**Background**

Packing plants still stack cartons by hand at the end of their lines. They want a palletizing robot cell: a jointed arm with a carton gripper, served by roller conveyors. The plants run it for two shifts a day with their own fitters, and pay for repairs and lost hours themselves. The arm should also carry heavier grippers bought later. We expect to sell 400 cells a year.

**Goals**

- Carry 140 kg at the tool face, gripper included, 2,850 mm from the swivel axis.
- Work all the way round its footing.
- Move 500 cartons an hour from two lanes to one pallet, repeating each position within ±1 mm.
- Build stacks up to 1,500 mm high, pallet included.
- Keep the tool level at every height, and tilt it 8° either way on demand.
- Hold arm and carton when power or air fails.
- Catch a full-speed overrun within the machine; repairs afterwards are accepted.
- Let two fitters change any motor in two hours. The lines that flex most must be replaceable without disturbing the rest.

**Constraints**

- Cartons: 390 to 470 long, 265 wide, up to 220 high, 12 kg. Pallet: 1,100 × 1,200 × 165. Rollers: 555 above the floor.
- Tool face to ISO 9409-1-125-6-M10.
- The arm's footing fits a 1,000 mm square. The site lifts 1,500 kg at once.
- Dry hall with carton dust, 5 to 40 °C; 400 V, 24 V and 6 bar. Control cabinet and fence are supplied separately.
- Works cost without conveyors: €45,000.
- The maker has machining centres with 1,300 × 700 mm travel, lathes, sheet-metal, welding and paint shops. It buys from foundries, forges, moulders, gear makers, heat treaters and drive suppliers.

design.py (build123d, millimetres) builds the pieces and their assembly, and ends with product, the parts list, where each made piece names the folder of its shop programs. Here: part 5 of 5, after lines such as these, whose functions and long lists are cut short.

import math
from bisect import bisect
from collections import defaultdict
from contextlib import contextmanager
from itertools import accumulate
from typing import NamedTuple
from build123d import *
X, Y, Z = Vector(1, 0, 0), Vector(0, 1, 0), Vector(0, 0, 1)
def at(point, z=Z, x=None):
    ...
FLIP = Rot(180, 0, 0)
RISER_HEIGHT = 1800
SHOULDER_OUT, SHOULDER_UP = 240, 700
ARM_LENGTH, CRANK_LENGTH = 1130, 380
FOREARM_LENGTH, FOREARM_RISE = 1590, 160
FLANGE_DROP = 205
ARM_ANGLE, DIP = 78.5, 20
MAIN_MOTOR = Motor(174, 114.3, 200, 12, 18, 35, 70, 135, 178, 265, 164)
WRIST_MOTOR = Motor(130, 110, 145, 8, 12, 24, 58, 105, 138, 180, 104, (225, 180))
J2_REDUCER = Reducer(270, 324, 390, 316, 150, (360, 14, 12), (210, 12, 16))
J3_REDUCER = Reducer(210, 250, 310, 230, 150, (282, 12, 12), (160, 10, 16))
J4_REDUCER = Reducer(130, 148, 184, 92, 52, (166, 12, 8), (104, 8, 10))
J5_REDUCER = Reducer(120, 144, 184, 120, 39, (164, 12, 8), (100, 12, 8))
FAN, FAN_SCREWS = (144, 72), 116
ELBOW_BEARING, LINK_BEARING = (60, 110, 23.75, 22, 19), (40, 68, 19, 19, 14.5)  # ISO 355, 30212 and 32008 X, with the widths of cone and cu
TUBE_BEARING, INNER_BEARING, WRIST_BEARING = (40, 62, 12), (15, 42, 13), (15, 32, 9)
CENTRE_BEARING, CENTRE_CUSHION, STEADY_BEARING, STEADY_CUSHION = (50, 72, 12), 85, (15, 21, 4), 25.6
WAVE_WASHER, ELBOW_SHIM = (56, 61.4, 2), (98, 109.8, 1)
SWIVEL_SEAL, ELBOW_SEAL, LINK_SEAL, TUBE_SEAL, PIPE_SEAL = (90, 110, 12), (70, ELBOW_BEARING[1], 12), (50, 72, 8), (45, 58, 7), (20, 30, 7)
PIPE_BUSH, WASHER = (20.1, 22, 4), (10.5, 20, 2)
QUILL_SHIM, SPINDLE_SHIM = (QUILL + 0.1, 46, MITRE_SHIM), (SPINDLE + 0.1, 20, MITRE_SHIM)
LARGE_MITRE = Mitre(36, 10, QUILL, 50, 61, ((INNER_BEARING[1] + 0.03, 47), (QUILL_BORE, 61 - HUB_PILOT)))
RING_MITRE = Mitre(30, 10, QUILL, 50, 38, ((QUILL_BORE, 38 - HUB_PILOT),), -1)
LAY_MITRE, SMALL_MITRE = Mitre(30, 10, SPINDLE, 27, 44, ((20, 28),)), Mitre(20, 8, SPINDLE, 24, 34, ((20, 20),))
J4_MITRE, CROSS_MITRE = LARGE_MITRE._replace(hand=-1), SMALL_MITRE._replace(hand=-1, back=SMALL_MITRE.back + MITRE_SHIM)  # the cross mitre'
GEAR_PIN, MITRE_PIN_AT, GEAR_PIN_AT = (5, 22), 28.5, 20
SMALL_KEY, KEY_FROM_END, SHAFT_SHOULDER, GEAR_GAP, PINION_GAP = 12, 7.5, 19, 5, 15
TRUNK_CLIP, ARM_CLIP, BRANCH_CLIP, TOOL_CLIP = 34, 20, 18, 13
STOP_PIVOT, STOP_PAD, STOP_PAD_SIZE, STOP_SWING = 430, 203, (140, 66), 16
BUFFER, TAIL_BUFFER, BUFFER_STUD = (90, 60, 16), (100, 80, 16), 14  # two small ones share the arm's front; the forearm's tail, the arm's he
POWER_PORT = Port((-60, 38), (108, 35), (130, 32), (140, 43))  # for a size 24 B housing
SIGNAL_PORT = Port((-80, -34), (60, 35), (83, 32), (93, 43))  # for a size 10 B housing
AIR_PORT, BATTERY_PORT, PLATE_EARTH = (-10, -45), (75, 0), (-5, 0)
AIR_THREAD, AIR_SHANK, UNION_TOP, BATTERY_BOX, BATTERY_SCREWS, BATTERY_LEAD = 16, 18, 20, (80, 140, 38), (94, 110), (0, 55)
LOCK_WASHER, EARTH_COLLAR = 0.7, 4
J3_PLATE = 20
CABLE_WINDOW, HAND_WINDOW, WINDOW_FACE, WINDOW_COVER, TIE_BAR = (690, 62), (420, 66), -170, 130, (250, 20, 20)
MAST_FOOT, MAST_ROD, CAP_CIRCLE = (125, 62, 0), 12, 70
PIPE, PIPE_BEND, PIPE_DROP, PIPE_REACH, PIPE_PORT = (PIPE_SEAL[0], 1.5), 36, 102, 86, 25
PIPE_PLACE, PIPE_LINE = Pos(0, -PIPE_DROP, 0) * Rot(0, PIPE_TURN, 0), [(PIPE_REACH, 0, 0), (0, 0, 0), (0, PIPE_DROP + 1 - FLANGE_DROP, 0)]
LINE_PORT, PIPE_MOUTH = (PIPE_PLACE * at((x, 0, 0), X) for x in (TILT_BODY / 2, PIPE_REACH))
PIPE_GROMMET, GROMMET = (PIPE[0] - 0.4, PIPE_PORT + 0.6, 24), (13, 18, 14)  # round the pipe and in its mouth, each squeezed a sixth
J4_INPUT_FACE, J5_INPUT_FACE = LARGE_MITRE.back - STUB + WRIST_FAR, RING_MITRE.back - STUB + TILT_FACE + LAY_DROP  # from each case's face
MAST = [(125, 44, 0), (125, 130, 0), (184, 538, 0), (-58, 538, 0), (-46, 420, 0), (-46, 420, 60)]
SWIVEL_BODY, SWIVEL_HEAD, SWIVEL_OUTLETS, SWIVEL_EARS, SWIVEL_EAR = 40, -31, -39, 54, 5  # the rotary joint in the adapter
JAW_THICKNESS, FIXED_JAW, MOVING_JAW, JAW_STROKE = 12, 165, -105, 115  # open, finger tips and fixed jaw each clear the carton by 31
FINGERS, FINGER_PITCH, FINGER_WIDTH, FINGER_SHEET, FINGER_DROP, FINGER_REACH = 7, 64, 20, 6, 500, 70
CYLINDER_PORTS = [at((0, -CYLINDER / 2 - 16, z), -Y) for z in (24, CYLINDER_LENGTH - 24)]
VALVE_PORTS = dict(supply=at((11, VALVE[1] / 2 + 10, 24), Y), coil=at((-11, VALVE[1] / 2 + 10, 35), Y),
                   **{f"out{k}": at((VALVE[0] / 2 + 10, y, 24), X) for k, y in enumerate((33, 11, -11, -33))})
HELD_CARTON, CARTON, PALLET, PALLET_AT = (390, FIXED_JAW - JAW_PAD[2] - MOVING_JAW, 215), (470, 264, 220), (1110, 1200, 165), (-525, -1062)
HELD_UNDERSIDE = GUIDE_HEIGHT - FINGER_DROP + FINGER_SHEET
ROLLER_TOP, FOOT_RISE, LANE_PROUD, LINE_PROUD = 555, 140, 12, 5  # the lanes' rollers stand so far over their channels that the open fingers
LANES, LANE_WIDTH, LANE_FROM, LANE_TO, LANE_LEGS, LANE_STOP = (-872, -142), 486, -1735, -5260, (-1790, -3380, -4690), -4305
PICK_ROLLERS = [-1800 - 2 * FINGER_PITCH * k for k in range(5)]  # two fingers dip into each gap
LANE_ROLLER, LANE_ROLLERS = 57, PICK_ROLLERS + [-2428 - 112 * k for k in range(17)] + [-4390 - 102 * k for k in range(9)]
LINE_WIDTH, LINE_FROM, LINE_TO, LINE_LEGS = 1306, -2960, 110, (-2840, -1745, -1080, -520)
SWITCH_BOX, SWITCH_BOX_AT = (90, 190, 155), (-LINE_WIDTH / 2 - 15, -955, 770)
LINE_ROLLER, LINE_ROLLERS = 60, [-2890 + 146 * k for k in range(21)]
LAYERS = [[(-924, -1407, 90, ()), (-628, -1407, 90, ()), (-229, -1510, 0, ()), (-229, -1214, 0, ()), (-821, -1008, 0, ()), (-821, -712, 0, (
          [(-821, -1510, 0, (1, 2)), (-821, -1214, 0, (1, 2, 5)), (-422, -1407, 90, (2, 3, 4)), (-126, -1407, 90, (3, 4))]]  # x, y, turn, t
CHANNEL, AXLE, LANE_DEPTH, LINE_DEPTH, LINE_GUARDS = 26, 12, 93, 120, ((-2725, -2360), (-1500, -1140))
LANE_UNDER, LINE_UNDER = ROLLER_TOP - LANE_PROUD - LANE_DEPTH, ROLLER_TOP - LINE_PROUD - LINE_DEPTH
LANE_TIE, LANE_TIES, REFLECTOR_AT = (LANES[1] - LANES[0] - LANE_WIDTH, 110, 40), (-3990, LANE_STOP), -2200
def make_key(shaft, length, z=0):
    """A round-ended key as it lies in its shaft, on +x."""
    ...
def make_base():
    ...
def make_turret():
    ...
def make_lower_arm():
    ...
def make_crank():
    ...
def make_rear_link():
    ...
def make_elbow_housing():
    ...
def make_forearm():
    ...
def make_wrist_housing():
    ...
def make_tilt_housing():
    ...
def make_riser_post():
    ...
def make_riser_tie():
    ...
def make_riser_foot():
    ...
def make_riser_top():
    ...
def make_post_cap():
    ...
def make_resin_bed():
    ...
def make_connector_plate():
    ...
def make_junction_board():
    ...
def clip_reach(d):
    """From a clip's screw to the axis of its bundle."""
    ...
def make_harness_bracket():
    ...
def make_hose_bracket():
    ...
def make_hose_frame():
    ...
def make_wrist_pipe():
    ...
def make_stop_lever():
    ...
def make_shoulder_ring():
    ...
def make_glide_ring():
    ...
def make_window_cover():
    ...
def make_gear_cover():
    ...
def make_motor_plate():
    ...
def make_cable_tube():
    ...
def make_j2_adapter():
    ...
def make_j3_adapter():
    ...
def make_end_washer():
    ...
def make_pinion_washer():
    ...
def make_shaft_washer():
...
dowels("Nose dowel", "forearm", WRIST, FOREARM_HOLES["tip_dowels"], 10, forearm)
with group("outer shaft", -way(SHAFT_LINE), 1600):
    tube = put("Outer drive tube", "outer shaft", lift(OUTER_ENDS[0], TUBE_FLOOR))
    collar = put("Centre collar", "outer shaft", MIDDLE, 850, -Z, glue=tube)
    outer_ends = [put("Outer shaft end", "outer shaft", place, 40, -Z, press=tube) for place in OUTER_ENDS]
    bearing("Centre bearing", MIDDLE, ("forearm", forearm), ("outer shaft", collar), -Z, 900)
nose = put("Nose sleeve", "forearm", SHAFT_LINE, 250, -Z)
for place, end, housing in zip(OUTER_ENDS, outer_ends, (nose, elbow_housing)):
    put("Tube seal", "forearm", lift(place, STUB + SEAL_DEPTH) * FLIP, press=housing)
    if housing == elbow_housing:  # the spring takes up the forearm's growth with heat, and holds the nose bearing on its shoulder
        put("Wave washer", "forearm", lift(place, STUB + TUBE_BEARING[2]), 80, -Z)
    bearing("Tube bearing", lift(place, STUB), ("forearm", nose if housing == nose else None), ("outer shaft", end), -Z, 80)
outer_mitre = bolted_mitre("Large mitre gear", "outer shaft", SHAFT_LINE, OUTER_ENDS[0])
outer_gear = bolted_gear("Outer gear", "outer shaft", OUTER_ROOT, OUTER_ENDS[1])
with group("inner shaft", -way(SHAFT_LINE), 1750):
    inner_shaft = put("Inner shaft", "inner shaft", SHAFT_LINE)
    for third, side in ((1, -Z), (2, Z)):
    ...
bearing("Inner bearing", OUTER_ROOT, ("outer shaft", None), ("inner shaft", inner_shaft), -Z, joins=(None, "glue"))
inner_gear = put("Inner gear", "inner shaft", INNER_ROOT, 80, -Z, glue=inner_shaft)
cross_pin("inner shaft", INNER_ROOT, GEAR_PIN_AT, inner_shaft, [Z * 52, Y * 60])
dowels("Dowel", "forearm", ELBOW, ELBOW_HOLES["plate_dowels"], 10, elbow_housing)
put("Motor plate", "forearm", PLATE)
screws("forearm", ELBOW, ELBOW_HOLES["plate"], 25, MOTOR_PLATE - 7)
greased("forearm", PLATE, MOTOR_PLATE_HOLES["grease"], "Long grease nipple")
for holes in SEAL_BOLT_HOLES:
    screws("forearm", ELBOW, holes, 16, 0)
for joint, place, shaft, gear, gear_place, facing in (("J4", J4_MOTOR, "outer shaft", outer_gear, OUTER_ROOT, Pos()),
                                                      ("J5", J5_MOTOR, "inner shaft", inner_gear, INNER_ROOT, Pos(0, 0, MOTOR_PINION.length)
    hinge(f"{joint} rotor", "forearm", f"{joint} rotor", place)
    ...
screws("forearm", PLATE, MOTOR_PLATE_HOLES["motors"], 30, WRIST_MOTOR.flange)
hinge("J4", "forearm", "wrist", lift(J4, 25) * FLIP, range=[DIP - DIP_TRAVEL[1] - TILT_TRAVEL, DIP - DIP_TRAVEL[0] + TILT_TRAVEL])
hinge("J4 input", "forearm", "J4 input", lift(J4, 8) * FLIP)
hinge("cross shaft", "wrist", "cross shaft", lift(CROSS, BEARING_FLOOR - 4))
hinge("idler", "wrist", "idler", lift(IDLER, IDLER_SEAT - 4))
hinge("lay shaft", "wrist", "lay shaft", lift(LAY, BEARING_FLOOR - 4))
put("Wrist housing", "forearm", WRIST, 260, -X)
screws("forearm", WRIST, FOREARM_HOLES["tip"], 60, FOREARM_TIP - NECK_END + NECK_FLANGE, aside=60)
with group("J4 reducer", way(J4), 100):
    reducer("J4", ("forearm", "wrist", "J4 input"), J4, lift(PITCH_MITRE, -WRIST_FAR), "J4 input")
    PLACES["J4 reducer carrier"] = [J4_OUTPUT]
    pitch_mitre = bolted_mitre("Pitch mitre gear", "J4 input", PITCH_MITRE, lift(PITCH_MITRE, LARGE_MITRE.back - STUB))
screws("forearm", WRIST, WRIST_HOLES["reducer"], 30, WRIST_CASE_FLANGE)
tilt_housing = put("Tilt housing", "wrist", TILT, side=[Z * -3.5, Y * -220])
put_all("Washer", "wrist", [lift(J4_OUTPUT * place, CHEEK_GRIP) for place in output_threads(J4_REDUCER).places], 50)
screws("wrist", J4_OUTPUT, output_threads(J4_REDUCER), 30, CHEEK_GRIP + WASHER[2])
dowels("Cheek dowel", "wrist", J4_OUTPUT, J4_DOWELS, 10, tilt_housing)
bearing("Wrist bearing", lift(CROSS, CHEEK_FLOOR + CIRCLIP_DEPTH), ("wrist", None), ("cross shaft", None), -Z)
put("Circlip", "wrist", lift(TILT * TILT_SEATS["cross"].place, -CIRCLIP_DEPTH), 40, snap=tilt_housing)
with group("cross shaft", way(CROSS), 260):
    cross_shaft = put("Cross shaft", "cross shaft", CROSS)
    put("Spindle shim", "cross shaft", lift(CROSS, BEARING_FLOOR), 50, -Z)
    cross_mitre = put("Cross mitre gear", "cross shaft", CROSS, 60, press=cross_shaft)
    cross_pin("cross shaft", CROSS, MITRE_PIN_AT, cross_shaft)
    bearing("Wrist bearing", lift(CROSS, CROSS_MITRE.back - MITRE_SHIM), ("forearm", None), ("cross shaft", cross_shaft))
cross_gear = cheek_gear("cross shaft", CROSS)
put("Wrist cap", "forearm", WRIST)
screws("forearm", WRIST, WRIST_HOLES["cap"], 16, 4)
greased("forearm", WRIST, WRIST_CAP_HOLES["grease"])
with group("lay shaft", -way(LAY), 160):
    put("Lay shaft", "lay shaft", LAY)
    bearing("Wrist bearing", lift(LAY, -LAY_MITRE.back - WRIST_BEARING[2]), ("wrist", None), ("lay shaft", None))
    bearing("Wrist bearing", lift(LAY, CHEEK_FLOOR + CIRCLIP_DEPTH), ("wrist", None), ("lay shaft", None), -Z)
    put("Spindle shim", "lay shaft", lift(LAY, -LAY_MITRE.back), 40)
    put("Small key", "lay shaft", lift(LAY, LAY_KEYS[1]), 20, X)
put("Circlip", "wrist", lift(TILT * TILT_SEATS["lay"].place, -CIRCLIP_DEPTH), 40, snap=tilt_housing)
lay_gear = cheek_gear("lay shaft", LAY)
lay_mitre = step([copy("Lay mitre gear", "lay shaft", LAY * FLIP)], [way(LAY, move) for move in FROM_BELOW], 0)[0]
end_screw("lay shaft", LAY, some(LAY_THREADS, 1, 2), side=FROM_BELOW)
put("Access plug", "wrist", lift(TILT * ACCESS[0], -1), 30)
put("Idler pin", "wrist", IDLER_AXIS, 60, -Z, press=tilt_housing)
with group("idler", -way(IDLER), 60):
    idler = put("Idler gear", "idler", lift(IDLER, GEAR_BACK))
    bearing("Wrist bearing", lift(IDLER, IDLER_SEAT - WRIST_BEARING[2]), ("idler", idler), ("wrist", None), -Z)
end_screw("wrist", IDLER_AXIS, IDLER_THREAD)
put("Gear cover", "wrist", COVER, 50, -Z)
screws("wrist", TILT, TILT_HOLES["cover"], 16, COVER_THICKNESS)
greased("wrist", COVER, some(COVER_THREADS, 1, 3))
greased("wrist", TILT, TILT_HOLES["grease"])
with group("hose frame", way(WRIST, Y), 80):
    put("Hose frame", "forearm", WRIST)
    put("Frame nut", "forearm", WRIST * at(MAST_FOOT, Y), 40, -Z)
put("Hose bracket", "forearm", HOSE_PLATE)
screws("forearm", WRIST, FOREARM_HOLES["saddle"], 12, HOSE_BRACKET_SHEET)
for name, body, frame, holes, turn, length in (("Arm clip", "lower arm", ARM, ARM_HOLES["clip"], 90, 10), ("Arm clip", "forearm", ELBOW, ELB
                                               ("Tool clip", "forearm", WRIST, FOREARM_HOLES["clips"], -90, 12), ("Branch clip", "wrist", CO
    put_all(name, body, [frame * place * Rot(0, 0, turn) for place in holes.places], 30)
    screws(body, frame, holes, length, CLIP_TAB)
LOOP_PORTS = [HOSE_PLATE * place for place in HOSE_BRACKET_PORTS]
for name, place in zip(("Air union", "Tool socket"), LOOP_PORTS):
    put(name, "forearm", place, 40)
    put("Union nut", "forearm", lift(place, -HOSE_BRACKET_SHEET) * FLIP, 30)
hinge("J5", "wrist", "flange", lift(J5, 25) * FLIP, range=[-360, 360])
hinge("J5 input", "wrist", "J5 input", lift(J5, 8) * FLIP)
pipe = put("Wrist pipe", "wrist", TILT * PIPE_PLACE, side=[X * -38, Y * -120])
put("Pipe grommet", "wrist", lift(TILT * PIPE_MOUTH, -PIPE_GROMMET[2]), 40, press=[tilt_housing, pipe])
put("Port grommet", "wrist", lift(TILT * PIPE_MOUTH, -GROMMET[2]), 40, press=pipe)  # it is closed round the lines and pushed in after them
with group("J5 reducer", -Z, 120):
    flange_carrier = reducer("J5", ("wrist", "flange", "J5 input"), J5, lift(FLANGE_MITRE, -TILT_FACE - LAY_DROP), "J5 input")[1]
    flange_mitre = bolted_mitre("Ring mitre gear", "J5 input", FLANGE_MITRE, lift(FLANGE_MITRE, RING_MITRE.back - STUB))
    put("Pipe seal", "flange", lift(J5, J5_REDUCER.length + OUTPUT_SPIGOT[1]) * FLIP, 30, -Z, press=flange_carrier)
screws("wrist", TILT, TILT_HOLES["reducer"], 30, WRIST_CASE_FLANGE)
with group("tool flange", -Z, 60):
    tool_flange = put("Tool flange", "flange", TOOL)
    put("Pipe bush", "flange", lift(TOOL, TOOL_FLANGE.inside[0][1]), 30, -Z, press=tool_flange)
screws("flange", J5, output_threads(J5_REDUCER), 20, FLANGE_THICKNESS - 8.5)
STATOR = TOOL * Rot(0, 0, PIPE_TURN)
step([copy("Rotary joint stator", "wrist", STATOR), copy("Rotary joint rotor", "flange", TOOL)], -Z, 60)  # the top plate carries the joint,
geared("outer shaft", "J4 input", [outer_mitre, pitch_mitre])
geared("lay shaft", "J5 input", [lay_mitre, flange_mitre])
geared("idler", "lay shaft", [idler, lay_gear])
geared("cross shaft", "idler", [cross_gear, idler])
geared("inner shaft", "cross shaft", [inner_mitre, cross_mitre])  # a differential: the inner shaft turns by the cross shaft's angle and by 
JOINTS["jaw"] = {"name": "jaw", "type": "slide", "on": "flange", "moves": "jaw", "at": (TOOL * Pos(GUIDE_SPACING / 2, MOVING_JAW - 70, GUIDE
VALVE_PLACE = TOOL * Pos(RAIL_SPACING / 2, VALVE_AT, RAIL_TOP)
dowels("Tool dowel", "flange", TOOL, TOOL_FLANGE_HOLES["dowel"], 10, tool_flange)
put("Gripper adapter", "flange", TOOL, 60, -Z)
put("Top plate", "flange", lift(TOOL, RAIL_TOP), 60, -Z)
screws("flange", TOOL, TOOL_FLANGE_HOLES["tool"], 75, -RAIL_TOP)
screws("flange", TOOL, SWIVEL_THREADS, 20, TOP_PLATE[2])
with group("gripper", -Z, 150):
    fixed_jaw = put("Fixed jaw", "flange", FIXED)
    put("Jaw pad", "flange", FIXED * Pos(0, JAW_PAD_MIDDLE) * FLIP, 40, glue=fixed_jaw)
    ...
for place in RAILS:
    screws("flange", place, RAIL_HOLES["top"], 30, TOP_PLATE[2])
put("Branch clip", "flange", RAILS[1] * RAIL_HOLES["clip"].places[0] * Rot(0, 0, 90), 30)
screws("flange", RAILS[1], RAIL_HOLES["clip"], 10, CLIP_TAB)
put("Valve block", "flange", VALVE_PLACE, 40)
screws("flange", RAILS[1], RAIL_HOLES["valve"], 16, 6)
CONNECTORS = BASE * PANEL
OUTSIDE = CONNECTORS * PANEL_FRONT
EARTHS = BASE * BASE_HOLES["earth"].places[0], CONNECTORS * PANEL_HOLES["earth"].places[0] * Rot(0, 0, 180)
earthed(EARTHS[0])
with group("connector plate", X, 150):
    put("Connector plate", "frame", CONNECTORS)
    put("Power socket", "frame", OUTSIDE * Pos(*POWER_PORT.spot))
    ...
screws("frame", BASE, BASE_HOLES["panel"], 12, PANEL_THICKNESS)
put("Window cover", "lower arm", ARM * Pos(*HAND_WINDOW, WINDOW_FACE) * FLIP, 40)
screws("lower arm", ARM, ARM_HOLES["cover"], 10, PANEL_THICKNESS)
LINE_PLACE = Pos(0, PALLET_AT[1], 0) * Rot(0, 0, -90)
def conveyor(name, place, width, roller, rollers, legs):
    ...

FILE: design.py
step([*conveyor("Pallet conveyor", LINE_PLACE, LINE_WIDTH, LINE_ROLLER, LINE_ROLLERS, LINE_LEGS),
      copy("Pallet conveyor foot", "frame", LINE_PLACE * Pos(LINE_WIDTH / 2 + 30, LINE_FROM + 30)), copy("Pallet conveyor box", "frame", LINE_PLACE * Pos(SWITCH_BOX_AT)),
      *[copy("Pallet conveyor drive", "frame", LINE_PLACE * Pos(-200, sum(guard) / 2, 220) * Rot(0, 0, 180)) for guard in LINE_GUARDS]], -Y, 500)
step([*(part for x in LANES for part in conveyor("Carton conveyor", Pos(x, 0), LANE_WIDTH, LANE_ROLLER, LANE_ROLLERS, LANE_LEGS)),
      *[copy("Carton conveyor stop", "frame", Pos(x, LANE_STOP, LANE_UNDER + 6)) for x in LANES],
      *[copy("Carton conveyor tie", "frame", Pos(sum(LANES) / 2, y, LANE_UNDER)) for y in LANE_TIES],
      copy("Carton conveyor post", "frame", Pos(LANES[0] - LANE_WIDTH / 2, REFLECTOR_AT, LANE_UNDER))], -Y, 500)
pallet = put("Pallet", "frame", Pos(*PALLET_AT, ROLLER_TOP), 300, rests=[f"Pallet conveyor roller-{k + 1}" for k, x in enumerate(LINE_ROLLERS) if abs(x - PALLET_AT[0]) < PALLET[0] / 2 - 20])
for layer, cartons in enumerate(LAYERS):
    for x, y, turn, under in cartons:
        put("Carton", "frame", Pos(x, y, ROLLER_TOP + PALLET[2] + layer * CARTON[2]) * Rot(0, 0, turn), 300, rests=[f"Carton-{k}" for k in under] or pallet)
put("Held carton", "flange", TOOL * Pos(0, MOVING_JAW + HELD_CARTON[1] / 2, HELD_UNDERSIDE), 450, -X)  # only the jaws hold it, and it stays behind when they open

# ---------------------------------------------------------------- wiring
# The controller's cabinet is left out: everything ends at the base's connector plate.
# Power socket: 400 V three-phase from five fused servo amplifiers, a module each (J1 to J3 14 to 18 A, peak 60 A, on 4 mm2; J4 and J5 6 A, peak 20 A, on 1 mm2),
#   and in a module of its own 24 V for the five spring brakes (1.2 A each) from the brake relays. Each motor has a screened, jacketed cable with its brake pair inside.
#   The stop buttons on cabinet and pendant drop the amplifiers' contactors and the brake relays, so the drives are cut and the brakes close.
# Signal socket: 5 V, 1 A and a serial pair for each encoder, through the junction board, where the 6 V battery backs up the turn counts;
#   24 V, 2 A from the I/O board for the J2 motor's fan and, through the wrist's loop and the rotary joint, the gripper's valve and its pressure switch.
# Air union: 6 bar, in an 8 mm hose to the rotary joint, then in 6 mm hoses to the valve and both cylinders.
#   Without current the valve clamps, and its check valve keeps the grip if the air fails.
# Earth: from the power socket to studs in the base and on the connector plate, and to each motor.
# Screens: the motor cables' are clamped in the plug shells at both ends; the encoder cables' go to the plug shell, and by a drain wire through the board to the signal socket.
# Conveyors: 400 V for the pallet line and 24 V for the lanes' motor rollers, 4 A each, from a duct in the floor

ENCODER_LINES = ("+5V", "0V", "SD{}+", "SD{}-", "VBAT", "0V", "SCREEN")
PAIR_COLOURS = ("red", "black", "blue", "violet", "brown", "white", "grey")
LINK_LINES = ("+5V", "0V", *(line.format(axis) for axis in range(1, 6) for line in ENCODER_LINES[2:4]), "SCREEN")
LINK_COLOURS = ("red", "black", *(core for colour in ("blue", "orange", "green", "brown", "violet") for core in (colour, "white")), "grey")
TOOL_LINES = (("+24V", "brown"), ("VALVE", "white"), ("GND", "blue"), ("GRIPPED", "black"))
MOTOR_LEADS = (4, 14, 11.5), (4, 18, 11.5), (4, 15, 11.5), (1, 6, 8), (1, 6, 8)  # mm2, A, the cable's diameter
MOTORS = (("Main", 1, MAIN_MOTOR, J1_MOTOR), ("Main", 2, MAIN_MOTOR, J2_MOTOR), ("Main", 3, MAIN_MOTOR, J3_MOTOR), ("Wrist", 1, WRIST_MOTOR, J4_MOTOR), ("Wrist", 2, WRIST_MOTOR, J5_MOTOR))


def points(frame, *spots_):
    return [(frame * Pos(spot)).position for spot in spots_]


def end(on, by, place, **more):
    return {"on": on, "by": by, "at": place.position, "out": way(place), "row": way(place, X), **more}


def hold(frame, spot, along, **more):
    return {"at": (frame * Pos(spot)).position, "along": way(frame, Vector(along).normalized()), **more}


def clipped(name, number):
    return hold(PLACES[name][number - 1], clip_reach(CLIPS[name]).position, Y, by=f"{name}-{number}")


def beside(clip, distance):
    """A fork of the bundle, in line with this clip."""
    return {"at": clip["at"] + clip["along"] * distance, "along": clip["along"]}


def hose(d, start, finish):
    return {"kind": f"PU hose {d}x{d - 2}", "d": d, "from": start, "to": finish}


def tool_cable(start, first_pin, finish):
    return {"kind": "4x0.25 robot cable", "d": 4.4, "from": start, "to": finish, "cores": [[net, str(first_pin + k), str(k + 1), colour, 0.2] for k, (net, colour) in enumerate(TOOL_LINES)]}


ends = {"power": end("Power socket-1", "heavy-duty 34", CONNECTORS * Pos(*POWER_PORT.spot, -2) * FLIP, amps=40, mm2=6),  # 33 and 34 are its frame's earth terminals
        "signal": end("Signal socket-1", "heavy-duty 42", CONNECTORS * Pos(*SIGNAL_PORT.spot, -2) * FLIP),
        "air": end("Air union-2", "fitting", OUTSIDE * Pos(*AIR_PORT, -AIR_SHANK) * FLIP),
        **{name: end(f"Earth stud-{k}", "ring M6", place * at((0, 0, LOCK_WASHER + EARTH_COLLAR), X, Z), after=f"Earth nut-{k}")
           for k, (name, place) in enumerate(zip(("earth", "plate earth"), EARTHS), 1)},
        "link": {"board": "Junction board-1", "ref": "J6"},
        "fan": end("Motor fan-1", "lead", J2_MOTOR * at((0, FAN[0] / 2, MAIN_MOTOR.length + 45), Y)),
        "tool air": end("Air union-1", "fitting", lift(LOOP_PORTS[0], -AIR_SHANK) * FLIP),
        "tool": end("Tool socket-1", "M12 4", lift(LOOP_PORTS[1], -AIR_SHANK) * FLIP)}
wires = [["PE", f"power.{pin}", stud, "6 mm2 green-yellow flex 600 V", 0] for pin, stud in ((33, "earth"), (34, "plate earth"))]
cables = [hose(8, "air", "tool air"), tool_cable("signal", 15, "tool"),
          {"kind": "2x0.25 robot cable", "d": 3.8, "from": "signal", "to": "fan", "cores": [["+24V", "19", "1", "brown", 0.5], ["GND", "20", "2", "blue", 0.5]]},
          {"kind": "13x0.25 screened cable, six twisted pairs and the screen's drain wire", "d": 8, "from": "signal", "to": "link",
           "cores": [[net, str(pin), str(pin), colour, 1 if pin < 3 else 0.05] for pin, (net, colour) in enumerate(zip(LINK_LINES, LINK_COLOURS), 1)]}]
for axis, (size, number, unit, place) in enumerate(MOTORS, 1):
    power, encoder = (place * mouth for mouth in motor_sockets(unit))
    mm2, amps, d = MOTOR_LEADS[axis - 1]
    ends |= {f"m{axis}": end(f"{size} motor brake-{number}", "M23 6", power, keyed="by the length of its branch"),
             f"e{axis}": end(f"{size} motor encoder-{number}", "M12 8", encoder, keyed="by the length of its branch"),
             f"b{axis}": {"board": "Junction board-1", "ref": f"J{axis}", "keyed": "numbered sleeves"}}
    phases = ((f"J{axis} U", 1, "brown", amps), (f"J{axis} V", 2, "black", amps), (f"J{axis} W", 6, "grey", amps), ("PE", 3, "green-yellow", 0))
    brake = ((f"J{axis} BRAKE+", 4, "red 0.5 mm2", 1.2), (f"J{axis} BRAKE-", 5, "blue 0.5 mm2", 1.2))
    cables.append({"kind": f"4x{mm2} + 2x0.5 screened ETFE robot cable 600 V", "d": d, "from": "power", "to": f"m{axis}",
                   "cores": [[net, str(pole), str(pin), colour, load] for pole, (net, pin, colour, load) in (*enumerate(phases, 4 * axis - 3), *enumerate(brake, 2 * axis + 19))]})
    cables.append({"kind": "7x0.14 screened robot cable, three twisted pairs and the screen's drain wire", "d": 5, "from": f"b{axis}", "to": f"e{axis}",
                   "cores": [[line.format(axis), str(pin), str(pin), colour, 0.2] for pin, (line, colour) in enumerate(zip(ENCODER_LINES, PAIR_COLOURS), 1)]})

holds = {"board": hold(BASE, (372, 62, 84), (1, 0.4, 0.15)), "box": hold(BASE, (235, -100, 66), (1, 0.05, 0.2)), "base": clipped("Trunk clip", 1), "turret": clipped("Trunk clip", 2),
         "near": clipped("Branch clip", 1), "far": clipped("Branch clip", 2),
         "j1": hold(BASE, (255, 65, 545), X), "j2": hold(BASE, (5, -465, 480), (-0.5, -0.4, 0.8)), "j3": hold(BASE, (-20, 420, 480), (-1, 0.5, 0)),
         "hub": hold(ARM, Vector(TIE_BAR) + Y * (10 + ARM_CLIP / 2), X, tie="Lower arm-1"), "arm": clipped("Arm clip", 1), "elbow": clipped("Arm clip", 2),
         "wrist motors": hold(ELBOW, (85, 300, -200), (1, 0, 0.5)),
         "tip": clipped("Tool clip", 1), "middle": clipped("Tool clip", 2), "root": clipped("Tool clip", 3), "saddle": hold(WRIST, (375, 140, -85), (-1, 0.6, 0.2))}
CONVEYOR_LEADS = {"line": ("Pallet conveyor box-1", LINE_PLACE * Pos(SWITCH_BOX_AT) * Pos(-20, 0), ("L1", "L2", "L3", "PE"), ("brown", "black", "grey", "green-yellow")),
                  **{f"lane{k}": (f"Carton conveyor frame-{k}", Pos(x + 180, LANE_STOP, LANE_UNDER - 30), ("+24V", "GND"), ("brown", "blue")) for k, x in enumerate(LANES, 1)}}
# From its clip the trunk lies in a flat spiral round the base's hollow, and then rises through the tube. Both share J1's half turn: 135 degrees a metre
TRUNK_LOOP = [(125, 200, 45), (0, 228, 36), (-140, 165, 26), (-205, 20, 22), (-175, -100, 22), (-75, -140, 22), (-8, -75, 35), (0, -12, 95), (0, 0, 170), (0, 0, 380)]
rail_clip = clipped("Branch clip", 4)
HARNESSES = [
    # The arm's clips are closed round the harness as it is laid, though the order has them first
    {"name": "Arm", "after": "Rotary joint stator-1", "ends": ends, "holds": holds, "wires": wires, "cables": cables, "runs": [
        {"via": ["power", 197, "box"], "cover": "ties"}, ["signal", 188, "box"], ["air", 255, "box"], ["earth", 250, "box"], ["power", 125, "plate earth"], ["signal", 250, "link"],
        ["b1", 85, "board"], ["b2", 85, "board"], ["b3", 85, "board"], ["b4", 95, "board"], ["b5", 95, "board"], {"via": ["board", 235, "box"], "cover": "ties"},
        {"via": ["box", 280, *points(BASE, (160, -75, 54), (140, 0, 50)), "base"], "cover": "ties"},  # the service loop: it straightens, and lets the connector plate come 150 off
        {"via": ["base", 1330, *points(BASE, *TRUNK_LOOP), "turret"], "cover": "sleeve"},
        {"via": ["turret", 318, *points(BASE, (40, 20, 535), (130, 60, 535)), "j1"], "cover": "braid"},
        ["j1", 215, *points(BASE, (330, 0, 550)), "m1"], ["j1", 250, *points(BASE, (325, 0, 590)), "e1"],
        {"via": ["turret", 500, *points(BASE, (15, -40, 555), (32, -130, 585), (45, -210, 625), (62, -262, 580)), "near"], "cover": "braid"},
        {"via": ["near", 320, *points(BASE, (66, -315, 385), (45, -400, 390)), "j2"], "cover": "braid"},
        ["j2", 205, "m2"], ["j2", 245, "e2"], ["j2", 360, *points(BASE, (-70, -580, 670)), "fan"],
        {"via": ["turret", 310, *points(BASE, (30, 30, 545), (100, 95, 515)), "far"], "cover": "braid"},
        {"via": ["far", 310, *points(BASE, (100, 310, 480)), "j3"], "cover": "braid"}, ["j3", 185, "m3"], ["j3", 235, "e3"],
        {"via": ["turret", 650, *points(BASE, (-30, -10, 570), (-130, -20, 660), (-215, -20, 770)), "hub"], "cover": "sleeve"},
        {"via": ["hub", 740, *points(ARM, (450, 62, 0), (690, 62, -146), (800, 55, -205)), "arm"], "cover": "braid"},
        {"via": ["arm", 495, "elbow"], "cover": "braid"}, {"via": ["elbow", 150, "wrist motors"], "cover": "braid"},
        ["wrist motors", 155, "m4"], ["wrist motors", 255, *points(ELBOW, (140, 280, -100)), "m5"],
        ["wrist motors", 295, *points(ELBOW, (270, 255, -205)), "e4"], ["wrist motors", 360, *points(ELBOW, (250, 300, -120), (309, 262, -55)), "e5"],
        {"via": ["elbow", 480, *points(ELBOW, (-30, 285, -205), (-170, 220, -150)), "root", 355, "middle", 355, "tip", 235, "saddle"], "cover": "braid"},
        ["saddle", 125, "tool air"], ["saddle", 120, "tool"]]},
    {"name": "Wrist loop", "after": "@tool flange",
     "ends": {"air": end("Air union-1", "fitting", lift(LOOP_PORTS[0], UNION_TOP)), "socket": end("Tool socket-1", "M12 4", lift(LOOP_PORTS[1], UNION_TOP)),
              "joint air": end("Rotary joint stator-1", "fitting", STATOR * Pos(-8, 0, SWIVEL_HEAD)), "ring": end("Rotary joint stator-1", "M8 4", STATOR * Pos(5, 0, SWIVEL_HEAD))},
     "holds": {"fork": hold(WRIST, (235, 150, 110), (-1, -0.1, -0.4)), "mast": hold(WRIST, (142, 248, 16), Vector(MAST[2]) - Vector(MAST[1]), tie="Hose frame-1"),
               "hook": hold(WRIST, (MAST[-1][0], MAST[-1][1] + 16, 36), X, tie="Hose frame-1"), "cover": clipped("Branch clip", 3),
               "port": hold(TILT * PIPE_MOUTH, (0, 0, -GROMMET[2] / 2), Z, by="Port grommet-1"), "pipe": hold(TOOL, (0, 0, 40), Z)},
     "runs": [["air", 110, "fork"], ["socket", 80, "fork"], {"via": ["fork", 200, *points(WRIST, (170, 160, 60)), "mast"], "cover": "braid"},
              {"via": ["mast", 325, *points(WRIST, (100, 390, 24)), "hook", 700, *points(WRIST, (-190, 350, 10), (-235, 190, -60), (-170, 20, -160)), "cover"], "cover": "conduit 15"},
              {"via": ["cover", 410, *points(TILT, (90, -75, -180), (165, -95, -120), (145, -102, -52)), "port"], "cover": "braid"},
              ["port", 135, *points(TILT * PIPE_PLACE, (PIPE_BEND, 0, 0), (10.5, -10.5, 0), (0, -PIPE_BEND, 0)), "pipe"], ["pipe", 72, "joint air"], ["pipe", 43, "ring"]],
     "cables": [hose(8, "air", "joint air"), tool_cable("socket", 1, "ring")]},
    {"name": "Battery", "after": "Junction board-1",
     "ends": {"cells": end("Battery box-1", "lead", CONNECTORS * Pos(*BATTERY_PORT) * Pos(*BATTERY_LEAD, -2) * FLIP), "board": {"board": "Junction board-1", "ref": "J7"}},
     "runs": [["cells", 65, "board"]], "wires": [["BAT+", "cells.1", "board.1", "AWG24 red", 0.01], ["0V", "cells.2", "board.2", "AWG24 black", 0.01]]},
    {"name": "Gripper", "after": "Gripper adapter-1",
     "ends": {**{name: end("Rotary joint rotor-1", by, TOOL * at((SWIVEL_BODY / 2, y, SWIVEL_OUTLETS), X)) for name, by, y in (("air", "fitting", 4), ("ring", "lead", -5))},
              **{port: end("Valve block-1", by, VALVE_PLACE * VALVE_PORTS[port], after="Valve block-1") for port, by in (("supply", "fitting"), ("coil", "M8 4"))}},
     "runs": [["air", 250, *points(TOOL, (90, 4, -37), (148, -50, -40)), "supply"], ["ring", 195, *points(TOOL, (90, -5, -34), (128, -45, -28)), "coil"]],
     "cables": [hose(6, "air", "supply"), tool_cable("ring", 1, "coil")]},
    {"name": "Cylinders", "after": "Valve block-1",
     "holds": {"outer": beside(rail_clip, -20), "rail": rail_clip, "inner": beside(rail_clip, 20)},
     "ends": {**{f"out{k}": end("Valve block-1", "fitting", VALVE_PLACE * VALVE_PORTS[f"out{k}"]) for k in range(4)},
              **{f"in{k}": end(f"Cylinder body-{k % 2 + 1}", "fitting", PLACES["Cylinder body"][k % 2] * CYLINDER_PORTS[k // 2], after="Cylinder body-2") for k in range(4)}},
     "runs": [["out0", 235, *points(TOOL, (230, -110, -95)), "outer"], ["out1", 255, *points(TOOL, (234, -122, -98)), "outer"],
              ["out2", 275, *points(TOOL, (238, -134, -101)), "outer"], ["out3", 300, *points(TOOL, (242, -146, -104)), "outer"], ["outer", 20, "rail", 20, "inner"],
              ["inner", 300, *points(TOOL, (60, 10, -180), (0, 110, -215)), "in0"], ["inner", 265, *points(TOOL, (70, 10, -175), (42, 110, -210)), "in1"],
              ["inner", 225, *points(TOOL, (55, -18, -195), (0, -28, -215)), "in2"], ["inner", 155, *points(TOOL, (55, -42, -200)), "in3"]],
     "cables": [hose(6, f"out{k}", f"in{k}") for k in range(4)]},
    *[{"name": f"Supply {name}", "ends": {"unit": end(frame, "lead", place * FLIP), "duct": {"by": "open", "at": lift(place, 2 - place.position.Z).position, "out": Z}},
       "runs": [["unit", round(place.position.Z) - 1, "duct"]],
       "cables": [{"kind": f"{len(nets)}x1.5 PVC 500 V", "d": 8, "from": "duct", "to": "unit", "cores": [[net, str(pin), str(pin), colour, 4] for pin, (net, colour) in enumerate(zip(nets, colours), 1)]}]}
      for name, (frame, place, nets, colours) in CONVEYOR_LEADS.items()]]


# ---------------------------------------------------------------- at work

def carton_at(x, y, z, turn, seconds):
    """The move that brings the flange over x, y, with the held carton level and its underside at z."""
    out, up = math.hypot(x, y) - SHOULDER_OUT, z - HELD_UNDERSIDE + FLANGE_DROP - RISER_HEIGHT - SHOULDER_UP
    span, forearm_line = math.hypot(out, up), math.hypot(FOREARM_LENGTH, FOREARM_RISE)
    arm = math.atan2(up, out) + math.acos((ARM_LENGTH ** 2 + span ** 2 - forearm_line ** 2) / (2 * ARM_LENGTH * span))
    dip = math.degrees(math.atan2(ARM_LENGTH * math.sin(arm) - up, out - ARM_LENGTH * math.cos(arm)) + math.atan2(FOREARM_RISE, FOREARM_LENGTH))
    swing = math.degrees(math.atan2(-y, -x))
    angles = swing, 180 - math.degrees(arm) - ARM_ANGLE, dip - DIP, DIP - dip, turn - swing
    return {"move": {f"J{k}": round(angle, 2) for k, angle in enumerate(angles, 1)}, "seconds": seconds}


# Where the pallet stands, its side next to the riser is inside the arm's inner limit: for those places the conveyor first moves it 900 further out
PICK, DROP, LAYER_TOP, CLEAR_HEIGHT = (LANES[0], PICK_ROLLERS[2] - FINGER_PITCH / 2), (-810, -820), ROLLER_TOP + PALLET[2] + CARTON[2], 1300
SHOW = [carton_at(*PICK, CLEAR_HEIGHT, 90, 1.4), carton_at(*PICK, ROLLER_TOP + 0.5, 90, 0.7), {"move": {"jaw": JAW_STROKE}, "seconds": 0.35}, {"move": {"jaw": 0}, "seconds": 0.35},
        carton_at(*PICK, CLEAR_HEIGHT + 100, 90, 0.8), carton_at(*DROP, CLEAR_HEIGHT - 80, 180, 1.3), carton_at(*DROP, LAYER_TOP + 8, 180, 0.7), {"move": {"jaw": JAW_STROKE}, "seconds": 0.4}]


def placed(name, piece):
    return [place * piece for place in PLACES[name]]


if __name__ == "__main__":
    assembly = Compound(children=[
        *placed("Riser foot", make_riser_foot()),  # Riser foot
        *placed("Riser post", make_riser_post()),  # Riser post
        *placed("Riser tie", make_riser_tie()),  # Riser tie
        *placed("Post cap", make_post_cap()),  # Post cap
        *placed("Resin bed", make_resin_bed()),  # Resin bed
        *placed("Riser top", make_riser_top()),  # Riser top
        *placed("Glide ring", make_glide_ring()),  # Glide ring
        *placed("Base", make_base()),  # Base
        *placed("Connector plate", make_connector_plate()),  # Connector plate
        *placed("Junction board", make_junction_board()),  # Junction board
        *placed("Cable tube", make_cable_tube()),  # Cable tube
        *placed("Centre gear", make_centre_gear()),  # Centre gear
        *placed("Swivel pinion", make_swivel_pinion()),  # Swivel pinion
        *placed("End washer", make_end_washer()),  # End washer
        *placed("Stop dog", make_stop_dog()),  # Stop dog
        *placed("Stop lever", make_stop_lever()),  # Stop lever
        *placed("Stop pin", make_stop_pin()),  # Stop pin
        *placed("Crush tube", make_crush_tube()),  # Crush tube
        *placed("Stop post", make_stop_post()),  # Stop post
        *placed("Turret", make_turret()),  # Turret
        *placed("Harness bracket", make_harness_bracket()),  # Harness bracket
        *placed("J2 adapter", make_j2_adapter()),  # J2 adapter
        *placed("Shoulder ring", make_shoulder_ring()),  # Shoulder ring
        *placed("J3 adapter", make_j3_adapter()),  # J3 adapter
        *placed("Lower arm", make_lower_arm()),  # Lower arm
        *placed("Window cover", make_window_cover()),  # Window cover
        *placed("Crank", make_crank()),  # Crank
        *placed("Rear link", make_rear_link()),  # Rear link
        *placed("Link pin", make_link_pin()),  # Link pin
        *placed("Link spacer", make_link_spacer()),  # Link spacer
        *placed("Link sleeve", make_link_sleeve()),  # Link sleeve
        *placed("Elbow housing", make_elbow_housing()),  # Elbow housing

        *placed("Elbow shaft", make_elbow_shaft()),  # Elbow shaft
        *placed("Elbow retainer", make_elbow_retainer()),  # Elbow retainer
        *placed("Elbow spacer", make_elbow_spacer()),  # Elbow spacer
        *placed("Elbow cap", make_elbow_cap()),  # Elbow cap
        *placed("Motor plate", make_motor_plate()),  # Motor plate
        *placed("Motor pinion", make_motor_pinion()),  # Motor pinion
        *placed("Pinion spacer", make_pinion_spacer()),  # Pinion spacer
        *placed("Pinion washer", make_pinion_washer()),  # Pinion washer
        *placed("Outer gear", make_outer_gear()),  # Outer gear
        *placed("Inner gear", make_inner_gear()),  # Inner gear
        *placed("Forearm", make_forearm()),  # Forearm
        *placed("Outer drive tube", make_outer_drive_tube()),  # Outer drive tube
        *placed("Outer shaft end", make_outer_shaft_end()),  # Outer shaft end
        *placed("Centre collar", make_centre_collar()),  # Centre collar
        *placed("Inner shaft", make_inner_shaft()),  # Inner shaft
        *placed("Shaft washer", make_shaft_washer()),  # Shaft washer
        *placed("Gear spacer", make_gear_spacer()),  # Gear spacer
        *placed("Nose sleeve", make_nose_sleeve()),  # Nose sleeve
        *placed("Wrist housing", make_wrist_housing()),  # Wrist housing
        *placed("Wrist cap", make_wrist_cap()),  # Wrist cap
        *placed("Cross shaft", make_cross_shaft()),  # Cross shaft
        *placed("Tilt housing", make_tilt_housing()),  # Tilt housing
        *placed("Lay shaft", make_lay_shaft()),  # Lay shaft
        *placed("Wrist gear", make_wrist_gear()),  # Wrist gear
        *placed("Idler gear", make_idler_gear()),  # Idler gear
        *placed("Idler pin", make_idler_pin()),  # Idler pin
        *placed("Wrist pipe", make_wrist_pipe()),  # Wrist pipe
        *placed("Gear cover", make_gear_cover()),  # Gear cover
        *placed("Tool flange", make_tool_flange()),  # Tool flange
        *placed("Hose bracket", make_hose_bracket()),  # Hose bracket
        *placed("Hose frame", make_hose_frame()),  # Hose frame
        *placed("Gripper adapter", make_gripper_adapter()),  # Gripper adapter
        *placed("Top plate", make_top_plate()),  # Top plate
        *placed("Gripper rail", make_gripper_rail()),  # Gripper rail
        *placed("End plate", make_end_plate()),  # End plate
        *placed("Guide shaft", make_guide_shaft()),  # Guide shaft
        *placed("Fixed jaw", make_fixed_jaw()),  # Fixed jaw
        *placed("Jaw pad", make_jaw_pad()),  # Jaw pad
        *placed("Moving jaw", make_moving_jaw()),  # Moving jaw
        *placed("Jaw hub", make_jaw_hub()),  # Jaw hub
        *placed("Jaw rib", make_jaw_rib()),  # Jaw rib
        *placed("Finger row", make_finger_row()),  # Finger row
        *placed("Main motor stator", make_motor_stator(MAIN_MOTOR)),  # Main motor stator
        *placed("Main motor rotor", make_motor_rotor(MAIN_MOTOR)),  # Main motor rotor
        *placed("Main motor brake", make_motor_brake(MAIN_MOTOR)),  # Main motor brake
        *placed("Main motor encoder", make_motor_encoder(MAIN_MOTOR)),  # Main motor encoder
        *placed("Wrist motor stator", make_motor_stator(WRIST_MOTOR)),  # Wrist motor stator
        *placed("Wrist motor rotor", make_motor_rotor(WRIST_MOTOR)),  # Wrist motor rotor
        *placed("Wrist motor brake", make_motor_brake(WRIST_MOTOR)),  # Wrist motor brake
        *placed("Wrist motor encoder", make_motor_encoder(WRIST_MOTOR)),  # Wrist motor encoder
        *placed("Main O-ring", make_o_ring(MAIN_MOTOR)),  # Main O-ring
        *placed("Wrist O-ring", make_o_ring(WRIST_MOTOR)),  # Wrist O-ring
        *placed("Motor fan", make_motor_fan()),  # Motor fan
        *placed("J1 reducer case", make_j1_case()),  # J1 reducer case
        *placed("J1 reducer carrier", make_j1_carrier()),  # J1 reducer carrier
        *placed("J1 reducer input", make_j1_input()),  # J1 reducer input
        *placed("J2 reducer case", make_reducer_case(J2_REDUCER)),  # J2 reducer case
        *placed("J2 reducer carrier", make_reducer_carrier(J2_REDUCER, J2_REDUCER.length)),  # J2 reducer carrier
        *placed("J2 reducer input", make_reducer_input()),  # J2 reducer input
        *placed("J3 reducer case", make_reducer_case(J3_REDUCER)),  # J3 reducer case
        *placed("J3 reducer carrier", make_reducer_carrier(J3_REDUCER, J3_REDUCER.length + J3_PLATE)),  # J3 reducer carrier
        *placed("J3 reducer input", make_reducer_input()),  # J3 reducer input
        *placed("J4 reducer case", make_wrist_case(J4_REDUCER, J4_INPUT_FACE)),  # J4 reducer case
        *placed("J4 reducer carrier", make_wrist_output(J4_REDUCER)),  # J4 reducer carrier
        *placed("J4 reducer input", make_wrist_input(J4_REDUCER, J4_INPUT_FACE)),  # J4 reducer input
        *placed("J5 reducer case", make_wrist_case(J5_REDUCER, J5_INPUT_FACE)),  # J5 reducer case
        *placed("J5 reducer carrier", make_wrist_output(J5_REDUCER)),  # J5 reducer carrier
        *placed("J5 reducer input", make_wrist_input(J5_REDUCER, J5_INPUT_FACE)),  # J5 reducer input
        *placed("Elbow bearing outer ring", make_taper_ring(ELBOW_BEARING, inner=False)),  # Elbow bearing outer ring
        *placed("Elbow bearing inner ring", make_taper_ring(ELBOW_BEARING, inner=True)),  # Elbow bearing inner ring
        *placed("Link bearing outer ring", make_taper_ring(LINK_BEARING, inner=False)),  # Link bearing outer ring
        *placed("Link bearing inner ring", make_taper_ring(LINK_BEARING, inner=True)),  # Link bearing inner ring
        *placed("Tube bearing outer ring", make_ball_ring(TUBE_BEARING, inner=False)),  # Tube bearing outer ring
        *placed("Tube bearing inner ring", make_ball_ring(TUBE_BEARING, inner=True)),  # Tube bearing inner ring
        *placed("Inner bearing outer ring", make_ball_ring(INNER_BEARING, inner=False)),  # Inner bearing outer ring
        *placed("Inner bearing inner ring", make_ball_ring(INNER_BEARING, inner=True)),  # Inner bearing inner ring
        *placed("Centre bearing outer ring", make_cushioned_ring(CENTRE_BEARING, CENTRE_CUSHION)),  # Centre bearing outer ring
        *placed("Centre bearing inner ring", make_ball_ring(CENTRE_BEARING, inner=True)),  # Centre bearing inner ring
        *placed("Steady bearing outer ring", make_cushioned_ring(STEADY_BEARING, STEADY_CUSHION)),  # Steady bearing outer ring
        *placed("Steady bearing inner ring", make_ball_ring(STEADY_BEARING, inner=True)),  # Steady bearing inner ring
        *placed("Wave washer", make_flat_ring(WAVE_WASHER)),  # Wave washer
        *placed("Elbow shim", make_flat_ring(ELBOW_SHIM)),  # Elbow shim
        *placed("Circlip", make_circlip()),  # Circlip
        *placed("Swivel seal", make_seal(SWIVEL_SEAL)),  # Swivel seal
        *placed("Elbow seal", make_seal(ELBOW_SEAL)),  # Elbow seal
        *placed("Link seal", make_seal(LINK_SEAL)),  # Link seal
        *placed("Tube seal", make_seal(TUBE_SEAL)),  # Tube seal
        *placed("Pipe seal", make_seal(PIPE_SEAL)),  # Pipe seal
        *placed("Trunk clip", make_clip(TRUNK_CLIP)),  # Trunk clip
        *placed("Arm clip", make_clip(ARM_CLIP)),  # Arm clip
        *placed("Branch clip", make_clip(BRANCH_CLIP)),  # Branch clip
        *placed("Tool clip", make_clip(TOOL_CLIP)),  # Tool clip
        *placed("Wrist bearing outer ring", make_ball_ring(WRIST_BEARING, inner=False)),  # Wrist bearing outer ring
        *placed("Wrist bearing inner ring", make_ball_ring(WRIST_BEARING, inner=True)),  # Wrist bearing inner ring
        *placed("Base dowel", make_dowel(16, 50)),  # Base dowel
        *placed("Diamond pin", make_diamond_pin()),  # Diamond pin
        *placed("Nose dowel", make_dowel(8, 50)),  # Nose dowel
        *placed("Cheek dowel", make_pull_dowel()),  # Cheek dowel
        *placed("Gear pin", round_tube((GEAR_PIN[0], 1), GEAR_PIN[1])),  # Gear pin
        *placed("Dowel", make_dowel(8, 20)),  # Dowel
        *placed("Tool dowel", make_dowel(10, 20)),  # Tool dowel
        *placed("Hub pin", make_dowel(8, 45)),  # Hub pin
        *placed("Washer", make_flat_ring(WASHER)),  # Washer
        *placed("Access plug", make_access_plug()),  # Access plug
        *placed("Throat liner", make_throat_liner()),  # Throat liner
        *placed("Zero plate", make_zero_plate()),  # Zero plate
        *placed("Earth nut", make_nut(6, 10, 5.2)),  # Earth nut
        *placed("Clip nut", make_clip_nut()),  # Clip nut
        *placed("Frame nut", make_nut(MAST_ROD, 18, 6)),  # Frame nut
        *placed("Rod nut", make_nut(12, 18, 6)),  # Rod nut
        *placed("Small key", make_key(15, SMALL_KEY)),  # Small key
        *placed("Large mitre gear", make_mitre_gear(LARGE_MITRE)),  # Large mitre gear
        *placed("Ring mitre gear", make_mitre_gear(RING_MITRE)),  # Ring mitre gear
        *placed("Lay mitre gear", make_mitre_gear(LAY_MITRE)),  # Lay mitre gear
        *placed("Small mitre gear", make_mitre_gear(SMALL_MITRE)),  # Small mitre gear
        *placed("Pitch mitre gear", make_mitre_gear(J4_MITRE)),  # Pitch mitre gear
        *placed("Cross mitre gear", make_mitre_gear(CROSS_MITRE)),  # Cross mitre gear
        *placed("Quill shim", make_flat_ring(QUILL_SHIM)),  # Quill shim
        *placed("Spindle shim", make_flat_ring(SPINDLE_SHIM)),  # Spindle shim
        *placed("Grease nipple", make_grease_nipple()),  # Grease nipple
        *placed("Long grease nipple", make_grease_nipple(24)),  # Long grease nipple
        *placed("Relief plug", make_relief_plug()),  # Relief plug
        *placed("Stop buffer", make_buffer(BUFFER)),  # Stop buffer
        *placed("Tail buffer", make_buffer(TAIL_BUFFER)),  # Tail buffer
        *placed("Post stud", make_post_stud()),  # Post stud
        *placed("Pipe grommet", make_flat_ring(PIPE_GROMMET)),  # Pipe grommet
        *placed("Pipe bush", make_flat_ring(PIPE_BUSH)),  # Pipe bush
        *placed("Port grommet", make_flat_ring(GROMMET)),  # Port grommet
        *placed("Standoff", make_standoff()),  # Standoff
        *placed("Lock washer", make_lock_washer()),  # Lock washer
        *placed("Earth stud", make_earth_stud()),  # Earth stud
        *placed("Power socket", make_panel_socket(POWER_PORT)),  # Power socket
        *placed("Signal socket", make_panel_socket(SIGNAL_PORT)),  # Signal socket
        *placed("Tool socket", make_feed_through()),  # Tool socket
        *placed("Battery box", make_battery_box()),  # Battery box
        *placed("Air union", make_air_union()),  # Air union
        *placed("Union nut", make_nut(AIR_THREAD, 22, 5)),  # Union nut
        *placed("Cylinder body", make_cylinder_body()),  # Cylinder body
        *placed("Cylinder rod", make_cylinder_rod()),  # Cylinder rod
        *placed("Linear bush", make_linear_bush()),  # Linear bush
        *placed("Valve block", make_valve_block()),  # Valve block
        *placed("Held carton", make_carton(HELD_CARTON)),  # Held carton
        *placed("Carton", make_carton(CARTON)),  # Carton
        *placed("Pallet", make_pallet()),  # Pallet
        *placed("Carton conveyor frame", make_carton_conveyor()),  # Carton conveyor frame
        *placed("Carton conveyor roller", make_roller(LANE_ROLLER, LANE_WIDTH)),  # Carton conveyor roller
        *placed("Carton conveyor foot", make_conveyor_foot()),  # Carton conveyor foot
        *placed("Carton conveyor stop", make_carton_stop()),  # Carton conveyor stop
        *placed("Carton conveyor tie", make_lane_tie()),  # Carton conveyor tie
        *placed("Carton conveyor post", make_reflector_post()),  # Carton conveyor post
        *placed("Pallet conveyor frame", make_pallet_conveyor()),  # Pallet conveyor frame
        *placed("Pallet conveyor roller", make_roller(LINE_ROLLER, LINE_WIDTH)),  # Pallet conveyor roller
        *placed("Pallet conveyor foot", make_conveyor_foot()),  # Pallet conveyor foot
        *placed("Pallet conveyor box", make_switch_box()),  # Pallet conveyor box
        *placed("Pallet conveyor drive", make_conveyor_drive()),  # Pallet conveyor drive
        *placed("Screw M8x30", make_screw(8, 30)),  # Screw M8x30
        *placed("Screw M12x60", make_screw(12, 60)),  # Screw M12x60
        *placed("Screw M16x70", make_screw(16, 70)),  # Screw M16x70
        *placed("Screw M6x20", make_screw(6, 20)),  # Screw M6x20
        *placed("Screw M6x12", make_screw(6, 12)),  # Screw M6x12
        *placed("Screw M20x80", make_screw(20, 80)),  # Screw M20x80
        *placed("Screw M10x30", make_screw(10, 30)),  # Screw M10x30
        *placed("Screw M12x35", make_screw(12, 35)),  # Screw M12x35
        *placed("Screw M8x16", make_screw(8, 16)),  # Screw M8x16
        *placed("Screw M6x16", make_screw(6, 16)),  # Screw M6x16
        *placed("Screw M16x120", make_screw(16, 120)),  # Screw M16x120
        *placed("Screw M8x25", make_screw(8, 25)),  # Screw M8x25
        *placed("Screw M12x65", make_screw(12, 65)),  # Screw M12x65
        *placed("Screw M12x70", make_screw(12, 70)),  # Screw M12x70
        *placed("Screw M5x25", make_screw(5, 25)),  # Screw M5x25
        *placed("Screw M10x40", make_screw(10, 40)),  # Screw M10x40
        *placed("Screw M8x20", make_screw(8, 20)),  # Screw M8x20
        *placed("Screw M10x25", make_screw(10, 25)),  # Screw M10x25
        *placed("Screw M6x25", make_screw(6, 25)),  # Screw M6x25
        *placed("Screw M8x60", make_screw(8, 60)),  # Screw M8x60
        *placed("Screw M5x16", make_screw(5, 16)),  # Screw M5x16
        *placed("Screw M6x10", make_screw(6, 10)),  # Screw M6x10
        *placed("Rotary joint stator", make_swivel_stator()),  # Rotary joint stator
        *placed("Rotary joint rotor", make_swivel_rotor()),  # Rotary joint rotor
        *placed("Screw M10x75", make_screw(10, 75)),  # Screw M10x75
        *placed("Screw M4x8", make_screw(4, 8)),  # Screw M4x8
        *placed("Screw M3x6", make_screw(3, 6)),  # Screw M3x6
        *placed("Screw M5x10", make_screw(5, 10)),  # Screw M5x10
        *placed("Screw M8x120", make_screw(8, 120)),  # Screw M8x120
        *placed("Screw M10x80", make_screw(10, 80)),  # Screw M10x80
        *placed("Screw M4x16", make_screw(4, 16)),  # Screw M4x16
        *placed("Screw M5x12", make_screw(5, 12)),  # Screw M5x12
        *placed("Screw M12x16", make_screw(12, 16)),  # Screw M12x16
        *placed("Screw M4x20", make_screw(4, 20)),  # Screw M4x20
    ])

    product = {
        "name": "Five-axis palletizing robot on a riser, with carton gripper",
        "yearly": 400,
        "pieces": PIECES,
        "bodies": BODIES,
        "joins": JOINS,
        "joints": list(JOINTS.values()),
        "loops": [{"between": ["rear link", "forearm"], "at": TAIL_PIN.position, "axis": way(TAIL_PIN)}],
        "couples": COUPLES,
        "stops": [{"joint": "jaw", "at": 0, "between": ["Moving jaw-1", "Held carton-1"]},  # empty, the jaw closes 10 further, to the pistons' end
                  {"joint": "jaw", "at": JAW_STROKE, "between": ["Cylinder rod-1", "Cylinder body-1"]},
                  *({"joint": "swing stop", "at": side * STOP_SWING, "between": ["Stop lever-1", f"Crush tube-{k}"]} for k, side in enumerate((1, -1), 1))],
        "followers": [{"joint": "swing stop", "between": ["Stop lever-1", "Stop dog-1"], "pushed": True}],
        # With 140 kg in all on the flange, and the rear link taking the forearm's moment to J3, weight asks 4400 N m of J2, 2600 of J3 and 140 of J4.
        # Swung at full speed and reach, with its centre 0.6 m under J4, that load asks 1450 N m of J4, and tilts the bearings of J4 and J5 with up to 1070 and 1000.
        "drives": [  # the lesser of the reducer's rating and the motor's torque x ratio x 0.85; the cylinders at 5 and 6 bar
            {"joint": "J1", "by": ["Main motor stator-1", "Main motor rotor-1"], "rated": 3100, "peak": 7800, "speed": 140, "brake": True},
            {"joint": "J2", "by": ["Main motor stator-2", "Main motor rotor-2"], "rated": 6000, "peak": 17000, "speed": 115, "brake": True},
            {"joint": "J3", "by": ["Main motor stator-3", "Main motor rotor-3"], "rated": 3700, "peak": 9300, "speed": 135, "brake": True},
            {"joint": "J4", "by": ["Wrist motor stator-1", "Wrist motor rotor-1"], "rated": 600, "peak": 1500, "speed": 135, "brake": True},
            {"joint": "J5", "by": ["Wrist motor stator-2", "Wrist motor rotor-2"], "rated": 300, "peak": 750, "speed": 420, "brake": True, "with": "J4"},
            {"joint": "jaw", "by": ["Cylinder body-1", "Cylinder rod-1"], "rated": 1050, "peak": 1260, "speed": 300}],
        "tools": [{"on": "Tool flange-1", "at": TOOL.position, "payload_kg": 140}],
        "harnesses": HARNESSES,
        "order": STEPS[0],
        "show": SHOW,
        "stands": False,  # anchored; on site a fence with a gate switch keeps hands from the links, and is left out here
        "mounted": ["Riser foot-1", *[name for name in BODIES["frame"] if "conveyor foot" in name]],
        "spec": {"grams": 2350000},
    }
